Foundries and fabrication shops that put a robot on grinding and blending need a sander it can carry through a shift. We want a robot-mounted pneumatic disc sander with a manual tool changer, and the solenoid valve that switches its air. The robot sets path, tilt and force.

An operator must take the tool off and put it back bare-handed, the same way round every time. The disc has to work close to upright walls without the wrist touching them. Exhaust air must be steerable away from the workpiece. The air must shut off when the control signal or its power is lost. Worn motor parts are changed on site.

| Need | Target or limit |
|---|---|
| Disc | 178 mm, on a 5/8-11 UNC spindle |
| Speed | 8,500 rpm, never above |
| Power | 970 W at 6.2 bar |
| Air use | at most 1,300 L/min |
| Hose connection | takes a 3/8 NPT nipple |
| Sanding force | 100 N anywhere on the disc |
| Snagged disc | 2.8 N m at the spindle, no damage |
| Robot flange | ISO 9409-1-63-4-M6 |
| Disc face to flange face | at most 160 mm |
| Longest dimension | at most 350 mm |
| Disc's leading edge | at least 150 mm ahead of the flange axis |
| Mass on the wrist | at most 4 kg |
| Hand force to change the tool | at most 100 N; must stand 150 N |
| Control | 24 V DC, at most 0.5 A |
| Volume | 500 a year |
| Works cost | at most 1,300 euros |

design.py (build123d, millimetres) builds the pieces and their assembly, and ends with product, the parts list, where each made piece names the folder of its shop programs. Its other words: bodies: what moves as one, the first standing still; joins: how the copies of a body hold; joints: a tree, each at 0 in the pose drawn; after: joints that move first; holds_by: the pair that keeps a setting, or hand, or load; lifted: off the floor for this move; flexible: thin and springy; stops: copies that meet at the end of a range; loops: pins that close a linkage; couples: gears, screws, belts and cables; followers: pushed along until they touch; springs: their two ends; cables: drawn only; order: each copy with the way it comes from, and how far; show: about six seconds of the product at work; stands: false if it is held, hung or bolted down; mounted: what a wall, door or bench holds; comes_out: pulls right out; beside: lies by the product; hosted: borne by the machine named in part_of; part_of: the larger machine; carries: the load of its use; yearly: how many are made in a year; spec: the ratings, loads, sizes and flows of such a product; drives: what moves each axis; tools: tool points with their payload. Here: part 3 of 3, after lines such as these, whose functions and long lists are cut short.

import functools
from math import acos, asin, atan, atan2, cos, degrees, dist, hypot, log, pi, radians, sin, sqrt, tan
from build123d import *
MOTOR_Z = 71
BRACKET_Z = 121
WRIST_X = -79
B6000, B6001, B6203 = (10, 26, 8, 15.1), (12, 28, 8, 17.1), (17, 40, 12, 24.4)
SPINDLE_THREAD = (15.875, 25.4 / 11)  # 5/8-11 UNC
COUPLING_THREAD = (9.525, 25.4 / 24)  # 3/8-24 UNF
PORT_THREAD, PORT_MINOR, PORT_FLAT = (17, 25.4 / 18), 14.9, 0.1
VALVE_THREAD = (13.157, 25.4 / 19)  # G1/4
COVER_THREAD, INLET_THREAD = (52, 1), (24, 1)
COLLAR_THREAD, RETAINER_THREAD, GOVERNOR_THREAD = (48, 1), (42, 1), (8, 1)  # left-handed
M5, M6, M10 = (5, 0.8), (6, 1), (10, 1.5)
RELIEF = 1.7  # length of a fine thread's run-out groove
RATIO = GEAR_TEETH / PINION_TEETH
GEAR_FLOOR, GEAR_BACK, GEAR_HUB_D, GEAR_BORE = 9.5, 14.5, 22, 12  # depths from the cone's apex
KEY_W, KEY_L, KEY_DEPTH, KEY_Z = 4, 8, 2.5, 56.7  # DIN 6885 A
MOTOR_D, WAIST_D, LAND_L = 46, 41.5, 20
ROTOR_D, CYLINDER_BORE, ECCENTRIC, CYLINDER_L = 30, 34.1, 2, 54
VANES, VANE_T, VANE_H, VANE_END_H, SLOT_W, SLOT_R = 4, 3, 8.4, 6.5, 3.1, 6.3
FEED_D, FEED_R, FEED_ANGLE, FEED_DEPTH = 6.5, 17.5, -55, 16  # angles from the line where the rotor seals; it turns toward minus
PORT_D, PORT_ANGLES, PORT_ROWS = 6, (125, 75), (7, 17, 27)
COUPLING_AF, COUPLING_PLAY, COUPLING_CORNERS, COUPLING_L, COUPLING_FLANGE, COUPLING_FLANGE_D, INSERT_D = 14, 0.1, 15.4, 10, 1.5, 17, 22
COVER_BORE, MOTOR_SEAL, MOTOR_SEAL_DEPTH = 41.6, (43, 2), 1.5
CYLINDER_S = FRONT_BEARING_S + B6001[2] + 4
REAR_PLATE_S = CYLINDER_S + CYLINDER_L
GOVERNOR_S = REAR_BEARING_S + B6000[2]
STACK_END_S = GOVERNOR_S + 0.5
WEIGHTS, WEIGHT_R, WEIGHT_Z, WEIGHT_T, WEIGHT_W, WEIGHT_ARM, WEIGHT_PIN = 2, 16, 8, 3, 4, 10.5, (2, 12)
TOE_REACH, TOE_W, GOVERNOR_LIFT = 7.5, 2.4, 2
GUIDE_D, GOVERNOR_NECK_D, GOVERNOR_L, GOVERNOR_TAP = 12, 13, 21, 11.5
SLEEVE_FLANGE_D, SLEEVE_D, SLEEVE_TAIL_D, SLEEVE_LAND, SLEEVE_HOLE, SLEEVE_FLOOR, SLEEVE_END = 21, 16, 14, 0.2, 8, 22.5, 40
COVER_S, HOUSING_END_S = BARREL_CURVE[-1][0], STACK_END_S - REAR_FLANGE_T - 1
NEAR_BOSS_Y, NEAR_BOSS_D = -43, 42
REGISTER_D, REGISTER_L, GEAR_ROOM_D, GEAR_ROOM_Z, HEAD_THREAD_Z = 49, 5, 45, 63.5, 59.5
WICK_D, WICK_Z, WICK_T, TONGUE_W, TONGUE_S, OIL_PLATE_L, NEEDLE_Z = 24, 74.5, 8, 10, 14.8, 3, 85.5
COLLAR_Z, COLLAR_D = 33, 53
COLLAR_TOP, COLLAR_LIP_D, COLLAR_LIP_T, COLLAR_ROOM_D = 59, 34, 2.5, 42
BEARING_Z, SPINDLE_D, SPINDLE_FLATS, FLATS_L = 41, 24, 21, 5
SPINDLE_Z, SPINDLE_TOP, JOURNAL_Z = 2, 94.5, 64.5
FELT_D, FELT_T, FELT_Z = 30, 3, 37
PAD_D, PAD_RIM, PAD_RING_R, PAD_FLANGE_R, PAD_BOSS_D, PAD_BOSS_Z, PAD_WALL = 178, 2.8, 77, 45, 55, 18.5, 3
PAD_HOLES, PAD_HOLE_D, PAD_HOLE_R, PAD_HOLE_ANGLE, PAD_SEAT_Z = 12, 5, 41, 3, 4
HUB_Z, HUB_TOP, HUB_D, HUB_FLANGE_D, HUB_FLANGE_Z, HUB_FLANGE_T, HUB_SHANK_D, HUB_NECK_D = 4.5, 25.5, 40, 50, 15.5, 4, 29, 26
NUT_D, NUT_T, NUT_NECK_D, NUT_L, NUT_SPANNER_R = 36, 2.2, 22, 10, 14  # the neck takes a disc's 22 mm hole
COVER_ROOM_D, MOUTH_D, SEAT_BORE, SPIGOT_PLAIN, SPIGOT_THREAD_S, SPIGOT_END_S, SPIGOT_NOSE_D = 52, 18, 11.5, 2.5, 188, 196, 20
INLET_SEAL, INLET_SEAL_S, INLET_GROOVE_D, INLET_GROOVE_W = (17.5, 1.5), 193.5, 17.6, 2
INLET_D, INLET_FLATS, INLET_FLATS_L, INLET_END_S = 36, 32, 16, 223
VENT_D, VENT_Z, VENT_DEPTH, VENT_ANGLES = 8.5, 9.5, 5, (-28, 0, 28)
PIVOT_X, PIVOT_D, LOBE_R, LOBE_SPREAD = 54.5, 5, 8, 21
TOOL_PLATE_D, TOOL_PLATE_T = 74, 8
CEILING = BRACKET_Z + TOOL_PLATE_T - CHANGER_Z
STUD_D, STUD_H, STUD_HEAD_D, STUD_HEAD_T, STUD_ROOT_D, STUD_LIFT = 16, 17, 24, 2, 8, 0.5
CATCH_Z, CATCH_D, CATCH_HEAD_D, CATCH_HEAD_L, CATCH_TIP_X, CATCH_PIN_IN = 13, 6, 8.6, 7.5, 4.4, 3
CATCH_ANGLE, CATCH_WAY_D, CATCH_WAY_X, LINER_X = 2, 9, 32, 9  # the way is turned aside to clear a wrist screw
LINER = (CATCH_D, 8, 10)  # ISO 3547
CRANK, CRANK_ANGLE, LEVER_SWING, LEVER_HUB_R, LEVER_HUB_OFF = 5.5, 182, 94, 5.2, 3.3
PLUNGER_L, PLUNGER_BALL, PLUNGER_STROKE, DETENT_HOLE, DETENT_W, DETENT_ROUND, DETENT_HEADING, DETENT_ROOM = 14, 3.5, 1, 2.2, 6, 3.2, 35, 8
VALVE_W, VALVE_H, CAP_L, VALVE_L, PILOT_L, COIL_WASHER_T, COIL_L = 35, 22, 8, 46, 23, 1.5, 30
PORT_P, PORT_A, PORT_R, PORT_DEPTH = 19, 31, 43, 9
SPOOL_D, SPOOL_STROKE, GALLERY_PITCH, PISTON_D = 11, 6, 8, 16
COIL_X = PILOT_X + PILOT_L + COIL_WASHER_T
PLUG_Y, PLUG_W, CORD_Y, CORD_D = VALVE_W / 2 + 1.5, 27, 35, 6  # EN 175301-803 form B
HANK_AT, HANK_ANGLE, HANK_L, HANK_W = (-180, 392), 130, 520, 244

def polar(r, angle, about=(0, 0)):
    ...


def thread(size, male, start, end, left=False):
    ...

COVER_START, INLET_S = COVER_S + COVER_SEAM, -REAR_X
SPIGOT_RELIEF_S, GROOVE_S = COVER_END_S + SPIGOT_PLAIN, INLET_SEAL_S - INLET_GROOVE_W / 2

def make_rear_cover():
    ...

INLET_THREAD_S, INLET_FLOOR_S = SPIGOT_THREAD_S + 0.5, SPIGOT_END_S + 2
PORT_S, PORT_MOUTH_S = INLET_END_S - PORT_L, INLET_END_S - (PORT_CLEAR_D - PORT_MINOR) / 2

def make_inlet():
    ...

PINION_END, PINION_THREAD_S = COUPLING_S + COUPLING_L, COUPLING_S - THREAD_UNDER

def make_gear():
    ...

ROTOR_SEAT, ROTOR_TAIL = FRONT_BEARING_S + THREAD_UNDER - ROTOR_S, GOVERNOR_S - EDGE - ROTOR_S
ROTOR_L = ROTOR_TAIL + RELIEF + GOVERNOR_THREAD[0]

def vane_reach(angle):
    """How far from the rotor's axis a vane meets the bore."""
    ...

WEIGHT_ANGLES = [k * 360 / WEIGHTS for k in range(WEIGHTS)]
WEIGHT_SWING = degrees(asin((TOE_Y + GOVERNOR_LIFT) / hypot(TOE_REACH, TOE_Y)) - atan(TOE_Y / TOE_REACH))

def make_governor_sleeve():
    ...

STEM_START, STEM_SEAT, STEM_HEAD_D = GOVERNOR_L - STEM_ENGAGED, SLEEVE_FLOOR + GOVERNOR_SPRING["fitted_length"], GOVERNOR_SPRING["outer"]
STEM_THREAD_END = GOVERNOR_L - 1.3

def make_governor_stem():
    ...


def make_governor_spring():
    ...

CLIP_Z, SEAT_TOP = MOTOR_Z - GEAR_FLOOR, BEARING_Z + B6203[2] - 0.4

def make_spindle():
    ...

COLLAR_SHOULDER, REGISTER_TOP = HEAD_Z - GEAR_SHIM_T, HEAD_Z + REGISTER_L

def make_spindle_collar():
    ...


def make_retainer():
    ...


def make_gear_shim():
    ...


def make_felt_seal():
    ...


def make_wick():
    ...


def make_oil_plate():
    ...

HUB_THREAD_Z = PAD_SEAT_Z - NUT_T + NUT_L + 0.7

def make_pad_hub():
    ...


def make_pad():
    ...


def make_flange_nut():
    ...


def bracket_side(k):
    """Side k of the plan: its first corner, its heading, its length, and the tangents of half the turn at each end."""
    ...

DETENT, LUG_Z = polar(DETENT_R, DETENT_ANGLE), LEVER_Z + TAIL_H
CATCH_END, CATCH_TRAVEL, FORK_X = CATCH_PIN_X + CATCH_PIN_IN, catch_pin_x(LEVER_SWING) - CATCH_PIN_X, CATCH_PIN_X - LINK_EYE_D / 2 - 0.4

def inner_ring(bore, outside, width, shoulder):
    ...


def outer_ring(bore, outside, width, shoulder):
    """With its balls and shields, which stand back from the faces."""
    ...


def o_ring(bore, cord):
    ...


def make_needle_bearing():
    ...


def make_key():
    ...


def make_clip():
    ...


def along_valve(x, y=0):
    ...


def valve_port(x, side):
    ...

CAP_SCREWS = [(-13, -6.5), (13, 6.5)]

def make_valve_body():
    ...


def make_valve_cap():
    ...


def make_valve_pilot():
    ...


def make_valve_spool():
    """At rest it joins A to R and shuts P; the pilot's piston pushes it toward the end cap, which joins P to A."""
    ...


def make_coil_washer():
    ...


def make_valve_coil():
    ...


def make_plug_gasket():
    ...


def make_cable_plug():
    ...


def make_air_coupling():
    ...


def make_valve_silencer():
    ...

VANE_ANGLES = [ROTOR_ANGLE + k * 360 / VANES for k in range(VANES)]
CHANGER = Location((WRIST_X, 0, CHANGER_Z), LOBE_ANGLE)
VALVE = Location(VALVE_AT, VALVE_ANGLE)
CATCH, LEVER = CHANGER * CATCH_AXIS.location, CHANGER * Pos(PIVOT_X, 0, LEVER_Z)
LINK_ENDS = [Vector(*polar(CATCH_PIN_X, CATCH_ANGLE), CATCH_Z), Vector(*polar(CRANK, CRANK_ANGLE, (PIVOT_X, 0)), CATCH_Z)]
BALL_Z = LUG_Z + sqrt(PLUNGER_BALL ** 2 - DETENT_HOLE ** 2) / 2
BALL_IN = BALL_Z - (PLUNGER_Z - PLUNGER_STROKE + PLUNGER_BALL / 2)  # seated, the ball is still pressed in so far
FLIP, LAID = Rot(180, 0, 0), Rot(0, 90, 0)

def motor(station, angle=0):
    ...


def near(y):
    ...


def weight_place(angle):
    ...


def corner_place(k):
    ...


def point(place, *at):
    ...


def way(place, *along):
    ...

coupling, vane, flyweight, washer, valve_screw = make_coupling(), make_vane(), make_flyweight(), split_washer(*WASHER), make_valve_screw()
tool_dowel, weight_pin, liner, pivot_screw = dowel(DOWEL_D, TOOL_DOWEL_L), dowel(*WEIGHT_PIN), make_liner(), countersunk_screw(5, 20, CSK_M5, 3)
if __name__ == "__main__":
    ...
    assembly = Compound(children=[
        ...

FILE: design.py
        *[weight_place(angle) * Pos(0, 0, -WEIGHT_PIN[1] / 2) * weight_pin for angle in WEIGHT_ANGLES],  # Flyweight pin
        motor(GOVERNOR_S) * make_governor_sleeve(),  # Governor sleeve-1
        motor(GOVERNOR_S + SLEEVE_FLOOR) * make_governor_spring(),  # Governor spring-1
        motor(GOVERNOR_S) * make_governor_stem(),  # Governor stem-1
        motor(STACK_END_S + MOTOR_SEAL_DEPTH / 2) * o_ring(*MOTOR_SEAL),  # Motor seal-1
        motor(0) * make_rear_cover(),  # Rear cover-1
        motor(INLET_SEAL_S) * o_ring(*INLET_SEAL),  # Inlet seal-1
        motor(0) * make_inlet(),  # Inlet-1
        Pos(0, 0, NEEDLE_Z) * make_needle_bearing(),  # Needle bearing-1
        Pos(0, 0, WICK_Z) * make_wick(),  # Wick-1
        Pos(0, 0, WICK_Z - OIL_PLATE_L) * make_oil_plate(),  # Oil plate-1
        Location() * make_spindle(),  # Spindle-1
        Pos(0, 0, MOTOR_Z) * FLIP * make_gear(),  # Gear-1
        Pos(GEAR_BORE / 2 - KEY_DEPTH, 0, KEY_Z) * make_key(),  # Key-1
        Pos(0, 0, CLIP_Z) * Rot(0, 0, 180) * make_clip(),  # Gear clip-1
        Pos(0, 0, BEARING_Z) * inner_ring(*B6203),  # Bearing 6203 inner-1
        Pos(0, 0, BEARING_Z) * outer_ring(*B6203),  # Bearing 6203 outer-1
        Location() * make_spindle_collar(),  # Spindle collar-1
        Pos(0, 0, COLLAR_SHOULDER) * make_gear_shim(),  # Gear shim-1
        Location() * make_retainer(),  # Retainer-1
        Pos(0, 0, FELT_Z) * make_felt_seal(),  # Felt seal-1
        Location() * make_pad_hub(),  # Pad hub-1
        Location() * make_pad(),  # Pad-1
        Pos(0, 0, PAD_SEAT_Z - NUT_T) * make_flange_nut(),  # Flange nut-1
        VALVE * make_valve_body(),  # Valve body-1
        VALVE * make_valve_cap(),  # Valve cap-1
        *[VALVE * Pos(CAP_L / 2, -y, VALVE_H / 2 + z) * Rot(0, -90, 0) * valve_screw for y, z in CAP_SCREWS],  # Valve screw
        VALVE * along_valve(0).location * make_valve_spool(),  # Valve spool-1
        VALVE * make_valve_pilot(),  # Valve pilot-1
        VALVE * make_coil_washer(),  # Coil washer-1
        VALVE * make_valve_coil(),  # Valve coil-1
        VALVE * make_plug_gasket(),  # Plug gasket-1
        VALVE * make_cable_plug(),  # Cable plug-1
        VALVE * valve_port(PORT_P, -1).location * make_air_coupling(),  # Air coupling-1
        VALVE * valve_port(PORT_R, -1).location * make_valve_silencer(),  # Valve silencer-1
    ])


def hank():
    """The cable from the plug: six turns, heaped three deep, from the top one down to the outermost."""
    lay = Location(HANK_AT, HANK_ANGLE)
    turns = [(14, 2), (20, 1), (9, 1), (27, 0), (14, 0), (1, 0), (-5, 0)]  # how far in, and which layer
    path = [VALVE * Pos(COIL_X + COIL_L + x, CORD_Y + y, z) for x, y, z in ((4, 0, VALVE_H / 2), (24, 0, VALVE_H / 2), (80, -5, 15))]
    for step in range(2, 12 * (len(turns) - 1)):
        turn, part = divmod(step / 12, 1)
        inset, layer = [a + (b - a) * max(0, 4 * part - 3) for a, b in zip(turns[int(turn)], turns[int(turn) + 1])]
        path.append(lay * Pos((HANK_L / 2 - inset / 2) * cos(-step * pi / 6), (HANK_W / 2 - inset) * sin(-step * pi / 6), CORD_D * (0.5 + layer)))
    spots = [place.position for place in path]
    return [["wrist", list(at), list((spots[min(k + 1, len(spots) - 1)] - spots[max(k - 1, 0)]).normalized())] for k, at in enumerate(spots)]


def lead(spread):
    _, at, heading = CORD[-1]
    ahead = Vector(heading).rotate(Axis.Z, spread - 22)
    return [["wrist", at, heading], ["wrist", list(Vector(at) + ahead * 72 + (0, 0, 9 + spread / 4)), list(ahead)]]


def copies(name, count):
    return [f"{name}-{k + 1}" for k in range(count)]


def made(folder, material, finish, *threads, **more):
    return {"folder": folder, "material": material, "finish": finish, **({"threads": list(threads)} if threads else {}), **more}


def put(names, come_from=None, travel=0, **more):
    return {"put": [names] if isinstance(names, str) else names, **({"from": come_from, "travel": travel} if come_from else {}), **more}


CORD = hank()
FRONT, REAR, ABOVE, BELOW, NEAR, FAR = [1, 0, 0], [-1, 0, 0], [0, 0, 1], [0, 0, -1], [0, -1, 0], [0, 1, 0]
OUTWARD, RELEASE = way(CATCH, 0, 0, 1), STUD_H + CEILING + 1.5
ALUMINIUM, CASE_STEEL, ALLOY_STEEL, SCREW_STEEL = "aluminium 6061-T6", "case-hardening steel 16MnCr5", "alloy steel 42CrMo4", "free-cutting steel 11SMnPb30"
SOLENOID_VALVE = "solenoid valve 3/2 normally closed, G1/4, 1,300 L/min, 24 V DC 3 W, with form B plug and cable"
WELDS = ["Near leg weld-1", "Near ear weld-1", "Lip weld-1", "Lip weld-2", "Far ear weld-1", "Far leg weld-1"]
filler = lambda grams: {"bought": "TIG filler rod ER5356, melted into the seam", "material": "aluminium 5356", "finish": "aluminium", "grams": grams}
PLUNGER = "ball spring plunger M6 x 14, heavy spring 19 to 28 N, stroke 1"
BACKING_PAD = "ribbed backing pad 178 mm with 5/8-11 hub, balanced, rated 8,500 rpm"
VALVE_COPIES = ["Valve body-1", "Valve cap-1", *copies("Valve screw", 2), "Valve pilot-1", "Coil washer-1", "Valve coil-1", "Plug gasket-1", "Cable plug-1", "Valve spool-1"]
valve_part = lambda finish, material, grams, **more: {"bought": SOLENOID_VALVE, "finish": finish, "material": material, "grams": grams, **more}
port_thread = lambda x, side: thread(VALVE_THREAD, False, (x, side * VALVE_W / 2, VALVE_H / 2), (x, side * (VALVE_W / 2 - PORT_DEPTH + 1), VALVE_H / 2))
sealed_bearing = lambda size, sizes, grams, play="": {f"Bearing {size} {ring}": {"bought": "ball bearing {}-2RSL{}, {} x {} x {}".format(size, play, *sizes), "material": "bearing steel 100Cr6",
                                                                                "finish": "steel", "grams": round(grams * share, 1)} for ring, share in (("inner", 0.25), ("outer", 0.75))}
bearing = lambda k, size="6001": [f"Bearing {size} inner-{k}", f"Bearing {size} outer-{k}"]

product = {
    "name": "Robot-mounted pneumatic disc sander, 178 mm, with tool changer and solenoid valve",
    "yearly": 500,
    "part_of": "robot sanding cell",
    "pieces": {
        "Housing": made("housing", "aluminium A356", "#1f8a99 paint", thread(COVER_THREAD, True, (-HOUSING_END_S, 0, MOTOR_Z), (-COVER_S - RELIEF, 0, MOTOR_Z)),
                        thread(COLLAR_THREAD, False, REGISTER_TOP + 0.5, HEAD_THREAD_Z, True)),
        "Rear cover": made("rear_cover", SCREW_STEEL, "nickel", thread(COVER_THREAD, False, COVER_START, STACK_END_S - RELIEF), thread(INLET_THREAD, True, SPIGOT_THREAD_S, SPIGOT_RELIEF_S + RELIEF)),
        "Inlet": made("inlet", ALUMINIUM, "aluminium", thread(INLET_THREAD, False, INLET_S, INLET_THREAD_S), thread(PORT_THREAD, False, INLET_END_S, PORT_S)),
        "Pinion": made("pinion", CASE_STEEL, "steel", thread(COUPLING_THREAD, True, PINION_END, PINION_THREAD_S + RELIEF)),
        "Gear": made("gear", CASE_STEEL, "steel"),
        "Coupling": made("coupling", ALLOY_STEEL, "steel", thread(COUPLING_THREAD, False, 0, COUPLING_L)),
        "Coupling insert": made("coupling_insert", "acetal (POM)", "white plastic"),
        "Motor adapter": made("motor_adapter", ALUMINIUM, "aluminium"),
        "Front plate": made("front_plate", ALLOY_STEEL, "steel"),
        "Rear plate": made("rear_plate", ALLOY_STEEL, "steel"),
        "Cylinder": made("cylinder", CASE_STEEL, "steel"),
        "Rotor": made("rotor", CASE_STEEL, "steel", thread(COUPLING_THREAD, True, 0, ROTOR_SEAT - RELIEF), thread(GOVERNOR_THREAD, True, ROTOR_L, ROTOR_TAIL + RELIEF, True)),
        "Vane": made("vane", "phenolic laminate", "#8a5a2b plastic"),
        "Rotor spacer": made("rotor_spacer", ALLOY_STEEL, "steel"),
        "Gap ring": made("gap_ring", ALLOY_STEEL, "steel"),
        "Governor body": made("governor_body", ALLOY_STEEL, "steel", thread(GOVERNOR_THREAD, False, 0, GOVERNOR_TAP - RELIEF, True), thread(M5, False, GOVERNOR_L, GOVERNOR_TAP)),
        "Flyweight": made("flyweight", CASE_STEEL, "steel"),
        "Governor sleeve": made("governor_sleeve", CASE_STEEL, "steel"),
        "Governor stem": made("governor_stem", SCREW_STEEL, "steel", thread(M5, True, STEM_START, STEM_THREAD_END)),
        "Governor spring": made("governor_spring", "spring steel", "steel"),
        "Spindle": made("spindle", CASE_STEEL, "steel", thread(SPINDLE_THREAD, True, SPINDLE_Z, HUB_TOP - 4)),
        "Spindle collar": made("spindle_collar", ALUMINIUM, "aluminium", thread(COLLAR_THREAD, True, COLLAR_TOP, REGISTER_TOP + RELIEF, True),
                               thread(RETAINER_THREAD, False, COLLAR_Z, BEARING_Z - RELIEF, True)),
        "Retainer": made("retainer", SCREW_STEEL, "blackened steel", thread(RETAINER_THREAD, True, COLLAR_Z, BEARING_Z - RELIEF, True)),
        "Gear shim": made("gear_shim", "stainless steel 304", "stainless steel"),
        "Felt seal": made("felt_seal", "felt", "grey felt"),
        "Wick": made("wick", "felt", "grey felt"),
        "Oil plate": made("oil_plate", ALUMINIUM, "aluminium"),
        "Deflector": made("deflector", ALUMINIUM, "#2a2b30 anodised"),
        "Deflector bush": made("deflector_bush", SCREW_STEEL, "blackened steel"),
        "Silencer felt": made("silencer_felt", "felt", "black felt"),
        "Bracket": made("bracket", "aluminium 5052-H32", "aluminium"),
        "Lip weld": filler(0.5), "Near ear weld": filler(0.5), "Far ear weld": filler(0.3), "Near leg weld": filler(0.8), "Far leg weld": filler(0.9),
        "Changer body": made("changer_body", ALUMINIUM, "#2a2b30 anodised"),
        "Pivot plate": made("pivot_plate", ALLOY_STEEL, "blackened steel"),
        "Lever": made("lever", "stainless steel 420", "stainless steel"),
        "Catch": made("catch", CASE_STEEL, "steel"),
        "Link": made("link", ALLOY_STEEL, "steel"),
        "Pull stud": made("pull_stud", CASE_STEEL, "steel"),
        "Tool plate": made("tool_plate", ALUMINIUM, "#2a2b30 anodised"),
        **sealed_bearing("6001", B6001, 22), **sealed_bearing("6000", B6000, 19, "/C3"), **sealed_bearing("6203", B6203, 65),
        "Pad": {"bought": BACKING_PAD, "material": "PA6-GF30", "finish": "#2b2b2d plastic", "grams": 104},
        "Pad hub": {"bought": BACKING_PAD, "material": "aluminium", "finish": "aluminium", "grams": 46, "threads": [thread(SPINDLE_THREAD, False, HUB_TOP, HUB_THREAD_Z)]},
        "Flange nut": {"bought": "disc nut 5/8-11 for backing pads, 22 mm neck", "material": "steel", "finish": "zinc steel", "grams": 25, "threads": [thread(SPINDLE_THREAD, False, 0, NUT_L)]},
        "Needle bearing": {"bought": "drawn cup needle roller bearing HK1010", "material": "steel", "finish": "steel", "grams": 4},
        "Wave spring": {"bought": "wave spring washer 23.5 x 27.6, free height 2, for a 6001 bearing", "material": "spring steel", "finish": "steel", "grams": 0.5},
        "Coiled pin": {"bought": "coiled spring pin ISO 8750 3x8", "material": "spring steel", "finish": "steel", "grams": 0.3},
        "Flyweight pin": {"bought": "hardened dowel pin ISO 8734 2x12", "material": "bearing steel 100Cr6", "finish": "steel", "grams": 0.3},

        "Pinion shim": {"bought": "shim ring DIN 988 12 x 18 x 0.3", "material": "spring steel", "finish": "steel", "grams": 0.3},
        "Key": {"bought": "parallel key DIN 6885 A 4x4x8", "material": "steel C45", "finish": "steel", "grams": 0.9},
        "Gear clip": {"bought": "circlip DIN 471 12 x 1", "material": "spring steel", "finish": "blackened steel", "grams": 0.5, "flexible": True},
        "Oiler": {"bought": "press-in ball oiler DIN 3410 F, 6 x 7", "material": "steel", "finish": "nickel", "grams": 1},
        "Label": {"bought": "self-adhesive warning label 52 x 24", "material": "PET", "finish": "white plastic", "grams": 0.3},
        "Adapter seal": {"bought": "ORING 28x2"},
        "Motor seal": {"bought": "ORING 43x2"},
        "Inlet seal": {"bought": "ORING 17.5x1.5"},
        "Friction ring": {"bought": "ORING 20x2"},
        "Split washer": {"bought": "spring lock washer DIN 127 B10", "material": "spring steel", "finish": "zinc steel", "grams": 3},
        "Long side screw": {"bought": "ISO4762 M10x40", "finish": "blackened steel"},
        "Short side screw": {"bought": "ISO4762 M10x20", "finish": "blackened steel"},
        "Plate screw": {"bought": "ISO4762 M6x12", "finish": "stainless steel"},
        "Plate washer": {"bought": "spring lock washer DIN 127 B6", "material": "spring steel", "finish": "zinc steel", "grams": 0.8},
        "Wrist screw": {"bought": "ISO4762 M6x12", "finish": "stainless steel", "hosted": True},
        "Disc spring": {"bought": "disc spring washer DIN 2093 C 40 x 20.4 x 1, free height 2.3", "material": "spring steel", "finish": "blackened steel", "grams": 7.3},
        "Catch bush": {"bought": "PTFE-lined wrapped bush ISO 3547, 6 x 8 x 10", "material": "steel", "finish": "steel", "grams": 1.6},
        "Detent case": {"bought": PLUNGER, "material": "steel", "finish": "blackened steel", "grams": 1.5, "threads": [thread(M6, True, 0, PLUNGER_L)]},
        "Detent ball": {"bought": PLUNGER, "material": "bearing steel 100Cr6", "finish": "steel", "grams": 0.2},
        "Pivot screw": {"bought": "ISO10642 M5x20", "finish": "stainless steel"},
        "Pivot pin": {"bought": "hardened dowel pin ISO 8734 5x22", "material": "bearing steel 100Cr6", "finish": "blackened steel", "grams": 3.4},
        "Wrist dowel": {"bought": "ISO2338 6x12"},
        "Tool dowel": {"bought": "ISO2338 6x18"},
        "Valve body": valve_part("#d8d4cc paint", "aluminium", 62, threads=[port_thread(PORT_P, -1), port_thread(PORT_R, -1), port_thread(PORT_A, 1)]),
        "Valve cap": valve_part("black plastic", "PA6", 7),
        "Valve screw": valve_part("zinc steel", "steel", 0.4),
        "Valve spool": valve_part("aluminium", "aluminium", 11),
        "Valve pilot": valve_part("#3a3b3e plastic", "PA6", 35),
        "Coil washer": valve_part("#d8d4cc plastic", "PA6", 2),
        "Valve coil": valve_part("#303134 plastic", "PA6", 85),
        "Plug gasket": valve_part("#5cc060 plastic", "rubber NBR", 1),
        "Cable plug": valve_part("#3a3b3e plastic", "PA6", 22),
        "Air coupling": {"bought": "quick-coupling plug, 7.4 mm bore, G1/4 male", "material": "steel", "finish": "zinc steel", "grams": 25, "threads": [thread(VALVE_THREAD, True, 1 - PORT_DEPTH, 0)]},
        "Valve silencer": {"bought": "flat sintered silencer G1/4", "material": "brass", "finish": "brass", "grams": 16, "threads": [thread(VALVE_THREAD, True, 1 - PORT_DEPTH, 0)]},
    },
    "bodies": {
        "wrist": ["Changer body-1"],
        "lever": ["Lever-1", "Coiled pin-5"],
        "link": ["Link-1"],
        "catch": ["Catch-1", "Coiled pin-4"],
        "detent": ["Detent ball-1"],
        "tool": ["Tool plate-1", *copies("Tool dowel", 2), "Pull stud-1", "Disc spring-1", *copies("Plate washer", 4), *copies("Plate screw", 4), "Bracket-1", *WELDS, *copies("Split washer", 2),
                 "Long side screw-1", "Short side screw-1", "Housing-1", "Label-1", "Oiler-1", "Deflector bush-1", "Friction ring-1", *copies("Bearing 6001 outer", 3), "Motor adapter-1", "Adapter seal-1", "Wave spring-1", "Front plate-1",
                 "Cylinder-1", *copies("Coiled pin", 3), "Rear plate-1", "Bearing 6000 outer-1", "Motor seal-1", "Rear cover-1", "Inlet seal-1", "Inlet-1",
                 "Needle bearing-1", "Wick-1", "Oil plate-1", "Bearing 6203 outer-1", "Spindle collar-1", "Gear shim-1", "Retainer-1", "Felt seal-1"],
        "spindle": ["Spindle-1", "Gear-1", "Key-1", "Gear clip-1", "Bearing 6203 inner-1", "Pad hub-1", "Pad-1", "Flange nut-1"],
        # rotor and pinion are two shafts, with the insert's play between them
        "rotor": ["Rotor-1", "Pinion-1", "Pinion shim-1", *copies("Bearing 6001 inner", 3), *copies("Coupling", 2), "Coupling insert-1", "Rotor spacer-1", "Bearing 6000 inner-1",
                  "Gap ring-1", "Governor body-1", *copies("Flyweight pin", WEIGHTS), "Governor stem-1", "Governor spring-1"],
        **{f"vane {k + 1}": [f"Vane-{k + 1}"] for k in range(VANES)},
        "governor": ["Governor sleeve-1"],
        **{f"flyweight {k + 1}": [f"Flyweight-{k + 1}"] for k in range(WEIGHTS)},
        "deflector": ["Deflector-1", "Silencer felt-1"],
        "spool": ["Valve spool-1"],
    },
    "joins": [
        ["Pivot pin-1", "Pivot plate-1", "press"], ["Wrist dowel-1", "Changer body-1", "press"], *[[pin, "Tool plate-1", "press"] for pin in copies("Tool dowel", 2)],
        ["Coiled pin-4", "Catch-1", "press"], ["Coiled pin-5", "Lever-1", "press"], *[[bush, "Changer body-1", "press"] for bush in copies("Catch bush", 2)],
        ["Label-1", "Housing-1", "glue"], ["Oiler-1", "Housing-1", "press"], ["Needle bearing-1", "Housing-1", "press"], ["Oil plate-1", "Housing-1", "press"],
        ["Coiled pin-1", "Front plate-1", "press"], ["Coiled pin-2", "Rear plate-1", "press"], ["Coiled pin-3", "Rear plate-1", "press"],
        *[[pin, "Governor body-1", "press"] for pin in copies("Flyweight pin", WEIGHTS)], ["Bearing 6203 inner-1", "Spindle-1", "press"], ["Gear-1", "Spindle-1", "press"],
        *[[weld, "Bracket-1", "weld"] for weld in WELDS],  # TIG
        ["Felt seal-1", "Retainer-1", "press"], ["Silencer felt-1", "Deflector-1", "press"],  # cut oversize, and squeezed in by hand
    ],
    "joints": [
        {"name": "lever", "type": "hinge", "on": "wrist", "moves": "lever", "at": point(CHANGER, PIVOT_X, 0, CATCH_Z), "axis": BELOW, "range": [0, LEVER_SWING], "holds_by": ["Detent ball-1", "Lever-1"]},
        {"name": "link", "type": "hinge", "on": "lever", "moves": "link", "at": point(CHANGER, *LINK_ENDS[1]), "axis": ABOVE},
        {"name": "detent", "type": "slide", "on": "wrist", "moves": "detent", "at": point(CHANGER, *DETENT, BALL_Z), "axis": ABOVE, "range": [-BALL_IN, PLUNGER_STROKE - BALL_IN]},
        {"name": "catch", "type": "slide", "on": "wrist", "moves": "catch", "at": point(CATCH, 0, 0, LINER_X + LINER[2]), "axis": OUTWARD, "range": [-0.1, CATCH_TRAVEL + 0.1]},
        {"name": "release", "type": "slide", "on": "wrist", "moves": "tool", "at": [WRIST_X, 0, BRACKET_Z + TOOL_PLATE_T], "axis": BELOW, "range": [0, RELEASE], "after": {"lever": LEVER_SWING},
         "comes_out": True, "lifted": True, "holds_by": ["Catch-1", "Pull stud-1"]},
        {"name": "spindle", "type": "hinge", "on": "tool", "moves": "spindle", "at": [0, 0, BEARING_Z], "axis": BELOW},
        {"name": "rotor", "type": "hinge", "on": "tool", "moves": "rotor", "at": [-CYLINDER_S, 0, MOTOR_Z], "axis": FRONT},
        *[{"name": f"vane {k + 1}", "type": "slide", "on": "rotor", "moves": f"vane {k + 1}", "at": point(motor(CYLINDER_S + CYLINDER_L / 2, angle), SLOT_R, 0, 0), "axis": way(motor(0, angle), 1, 0, 0),
           "range": [vane_reach(0) - vane_reach(angle) - 0.1, vane_reach(180) - vane_reach(angle) + 0.1]} for k, angle in enumerate(VANE_ANGLES)],
        {"name": "governor", "type": "slide", "on": "rotor", "moves": "governor", "at": point(motor(GOVERNOR_S), 0, 0, GOVERNOR_L), "axis": REAR, "range": [0, GOVERNOR_LIFT]},
        *[{"name": f"flyweight {k + 1}", "type": "hinge", "on": "rotor", "moves": f"flyweight {k + 1}", "at": point(weight_place(angle), 0, 0, 0), "axis": way(weight_place(angle), 0, 0, -1),
           "range": [0, WEIGHT_SWING]} for k, angle in enumerate(WEIGHT_ANGLES)],
        {"name": "exhaust", "type": "hinge", "on": "tool", "moves": "deflector", "at": [0, NEAR_BOSS_Y, MOTOR_Z], "axis": NEAR, "holds_by": ["Friction ring-1", "Deflector-1"]},
        {"name": "valve", "type": "slide", "on": "wrist", "moves": "spool", "at": point(VALVE, PORT_A, 0, VALVE_H / 2), "axis": way(VALVE, -1, 0, 0), "range": [0, SPOOL_STROKE]},
    ],
    "stops": [
        {"joint": "lever", "at": 0, "between": ["Lever-1", "Changer body-1"]},
        {"joint": "lever", "at": LEVER_SWING, "between": ["Lever-1", "Pivot plate-1"]},
        {"joint": "release", "at": 0, "between": ["Tool plate-1", "Changer body-1"]},
        {"joint": "governor", "at": 0, "between": ["Governor sleeve-1", "Governor body-1"]},
        {"joint": "governor", "at": GOVERNOR_LIFT, "between": ["Governor sleeve-1", "Rear cover-1"]},
    ],
    "loops": [{"between": ["link", "catch"], "at": point(CHANGER, *LINK_ENDS[0]), "axis": ABOVE}],
    "couples": [{"follows": "rotor", "drive": "spindle", "ratio": RATIO, "between": ["Pinion-1", "Gear-1"]}],
    "followers": [
        {"joint": "detent", "between": ["Detent ball-1", "Lever-1"], "toward": -1},
        # no spring pushes these: air and speed throw the vanes out, and the weights fly out and push the sleeve
        *[{"joint": f"vane {k + 1}", "between": [f"Vane-{k + 1}", "Cylinder-1"], "toward": 1} for k in range(VANES)],
        *[{"joint": f"flyweight {k + 1}", "between": [f"Flyweight-{k + 1}", "Governor sleeve-1"], "toward": 1} for k in range(WEIGHTS)],
    ],
    "springs": [
        {"copy": "Governor spring-1", "from": ["rotor", point(motor(GOVERNOR_S), 0, 0, STEM_SEAT)], "to": ["governor", point(motor(GOVERNOR_S), 0, 0, SLEEVE_FLOOR)]},
    ],
    "drives": [
        # 970 W where the governor starts to shut; near stall the motor gives about 1.3 N m, through 2.1 to 1
        {"joint": "spindle", "by": ["Cylinder-1", "Rotor-1"], "rated": 1.1, "peak": 2.6, "speed": 8500 * 6},
        # the pilot's 16 mm piston at 6.2 bar, less its return spring
        {"joint": "valve", "by": ["Valve body-1", "Valve spool-1"], "rated": 80, "peak": 120, "speed": 150},
    ],
    "tools": [{"on": "Pad-1", "at": [0, 0, 0], "payload_kg": 0.1}],  # an abrasive disc
    # Supply: 24 V DC, 125 mA, from an output of the robot's controller, by the two black cores and the plug to the valve's coil; green-yellow is earth.
    # The cell's stop circuit drops that output, which shuts P and vents the motor's hose through R. There is no other electric part.
    "cables": [
        {"d": CORD_D, "finish": "black rubber", "through": CORD},
        *[{"d": 1.8, "finish": finish, "through": lead(spread)} for finish, spread in (("#9db82e plastic", 6), ("black plastic", 0), ("black plastic", -6))],
    ],
    "order": [
        {"group": "pinion", "steps": [put("Pinion-1"), put("Pinion shim-1", REAR, 30), put(bearing(1), REAR, 30), put(bearing(2), REAR, 20), put("Coupling-1", REAR, 12)]},
        {"group": "front end", "steps": [put("Front plate-1"), put("Coiled pin-1", REAR, 6), put("Wave spring-1", FRONT, 12), put(bearing(3), FRONT, 12)]},
        {"group": "rear end", "steps": [put("Rear plate-1"), put("Coiled pin-2", FRONT, 6), put("Coiled pin-3", BELOW, 10), put(bearing(1, "6000"), REAR, 12)]},
        {"group": "governor", "steps": [
            put("Governor body-1"), *[put(f"Flyweight-{k + 1}", way(motor(0, angle), 1, 0, 0), 15) for k, angle in enumerate(WEIGHT_ANGLES)], put(copies("Flyweight pin", WEIGHTS), FAR, 15),
            put("Governor sleeve-1", REAR, 16), put("Governor spring-1", REAR, 20), put("Governor stem-1", REAR, 30)]},
        {"group": "motor", "steps": [
            put("Rotor-1"), put("Rotor spacer-1", FRONT, 25), put("@front end", FRONT, 25), put("Coupling-2", FRONT, 12),
            *[put(f"Vane-{k + 1}", way(motor(0, angle), 1, 0, 0), 12) for k, angle in enumerate(VANE_ANGLES)],
            put("Cylinder-1", REAR, 75), put("Gap ring-1", REAR, 24), put("@rear end", REAR, 24), put("@governor", REAR, 12), put("Coupling insert-1", FRONT, 10)]},
        {"group": "cover", "steps": [put("Rear cover-1"), put("Motor seal-1", FRONT, 18), put("Inlet seal-1", REAR, 5)]},
        {"group": "adapter", "steps": [put("Motor adapter-1"), put("Adapter seal-1", FRONT, 8)]},
        {"group": "retainer", "steps": [put("Retainer-1"), put("Felt seal-1", ABOVE, 6)]},
        {"group": "spindle unit", "steps": [
            put("Spindle-1"), put("Key-1", FRONT, 8), put(bearing(1, "6203"), ABOVE, 56), put("Spindle collar-1", ABOVE, 64), put("@retainer", BELOW, 42),
            put("Gear-1", ABOVE, 44), put("Gear clip-1", ABOVE, 36), put("Gear shim-1", ABOVE, 50)]},
        {"group": "deflector", "steps": [put("Deflector-1"), put("Silencer felt-1", FAR, 8)]},
        {"group": "bush", "steps": [put("Deflector bush-1"), put("Friction ring-1", FAR, 22)]},
        {"group": "sander", "steps": [
            put("Housing-1"), put("Oiler-1", FRONT, 10), put("Needle bearing-1", BELOW, 50), put("Wick-1", BELOW, 40), put("Oil plate-1", BELOW, 32),
            put("@pinion", REAR, 128), put("@adapter", REAR, 100), put("@motor", REAR, 98), put("@cover", REAR, 56),
            put("@spindle unit", BELOW, 50), put("@deflector", NEAR, 6), put("@bush", NEAR, 24), put("Label-1", NEAR, 6)]},
        {"group": "tool plate", "steps": [put("Tool plate-1"), put(copies("Tool dowel", 2), ABOVE, 14), put("Disc spring-1", BELOW, 6), put("Pull stud-1", BELOW, 28)]},
        {"group": "bracket", "steps": [put("Bracket-1"), *[put(weld, way(corner_place(k), -bracket_side(k)[3], -1, 2), 15) for k, weld in enumerate(WELDS)]]},
        {"group": "tool", "steps": [
            put("@bracket"), put("@tool plate", ABOVE, 5), put(copies("Plate washer", 4), BELOW, 4), put(copies("Plate screw", 4), BELOW, 14), put("@sander", path=[[22, 0, 0], [0, 0, -62]]), put("Inlet-1", REAR, 20),
            put("Split washer-1", NEAR, 5), put("Long side screw-1", NEAR, 42), put("Split washer-2", FAR, 5), put("Short side screw-1", FAR, 22),
            put(["Pad hub-1", "Pad-1"], BELOW, 26), put("Flange nut-1", BELOW, 10)]},
        {"group": "toggle", "steps": [put("Catch-1"), put("Link-1", OUTWARD, 8), put("Coiled pin-4", ABOVE, 10), put("Lever-1", OUTWARD, 10), put("Coiled pin-5", ABOVE, 10)]},
        put("Changer body-1"), put("Wrist dowel-1", ABOVE, 10), put("Catch bush-1", OUTWARD, 56), put("Catch bush-2", OUTWARD, 46),
        put("Pivot plate-1", BELOW, 14), put(copies("Pivot screw", 2), ABOVE, 22), put(copies("Wrist screw", 4), BELOW, 32),
        put("@tool", BELOW, RELEASE), put("@toggle", OUTWARD, 60), put("Pivot pin-1", ABOVE, 25), put(["Detent case-1", "Detent ball-1"], ABOVE, 18),
        put(VALVE_COPIES, ABOVE, 10), put("Air coupling-1", way(VALVE, 0, -1, 0), 12), put("Valve silencer-1", way(VALVE, 0, -1, 0), 12),
    ],
    "show": [
        {"move": {"lever": LEVER_SWING}, "seconds": 0.8},
        {"move": {"release": RELEASE}, "seconds": 0.5},
        {"move": {"release": 0}, "seconds": 0.5},
        {"move": {"lever": 0}, "seconds": 0.8},
        {"move": {"exhaust": -120}, "seconds": 0.8},
        {"move": {"valve": SPOOL_STROKE}, "seconds": 0.2},
        {"move": {"spindle": 1440, "governor": 0.7 * GOVERNOR_LIFT}, "seconds": 3, "steady": True},
    ],
    "carries": [{"on": ["Pad-1"], "newtons": 100, "way": ABOVE}],  # the sanding force
    "stands": False,
    "mounted": ["Changer body-1"],
    "beside": [*VALVE_COPIES, "Air coupling-1", "Valve silencer-1"],
    "spec": {
        "grams": 3300,
        "volts": 24,
        "flows": [
            {"of": "air", "bar": 6.2, "in": point(VALVE, PORT_P, PORT_DEPTH + 0.5 - VALVE_W / 2, VALVE_H / 2), "out": point(VALVE, PORT_A, VALVE_W / 2 - 5, VALVE_H / 2),
             "open": {"valve": SPOOL_STROKE}, "shut": {"valve": 0}},
            {"of": "air", "bar": 6.2, "in": [2 - INLET_END_S, 0, MOTOR_Z], "out": point(motor(REAR_PLATE_S - 2), *polar(FEED_R, FEED_ANGLE), 0)},
            {"of": "air", "bar": 0.5, "in": point(motor(CYLINDER_S + PORT_ROWS[0]), *polar(WAIST_D / 2 - 1, PORT_ANGLES[1]), 0), "out": point(near(NEAR_BOSS_Y), NEAR_BOSS_D / 2 - 1, 1, VENT_Z)},
        ],
        "mates": [["Changer body-1", "PCD 63"], ["Spindle-1", "5/8-11"], ["Inlet-1", "3/8 NPT"]],
        "loads": [{"joint": "spindle", "newton_metres": 2.8}, {"joint": "lever", "newtons": 150}, {"in": "Rear cover-1", "bar": 6.2},
                  {"on": "Pad-1", "newtons": 100, "way": ABOVE, "at": [PAD_RING_R, 0, 0]}],
    },
}
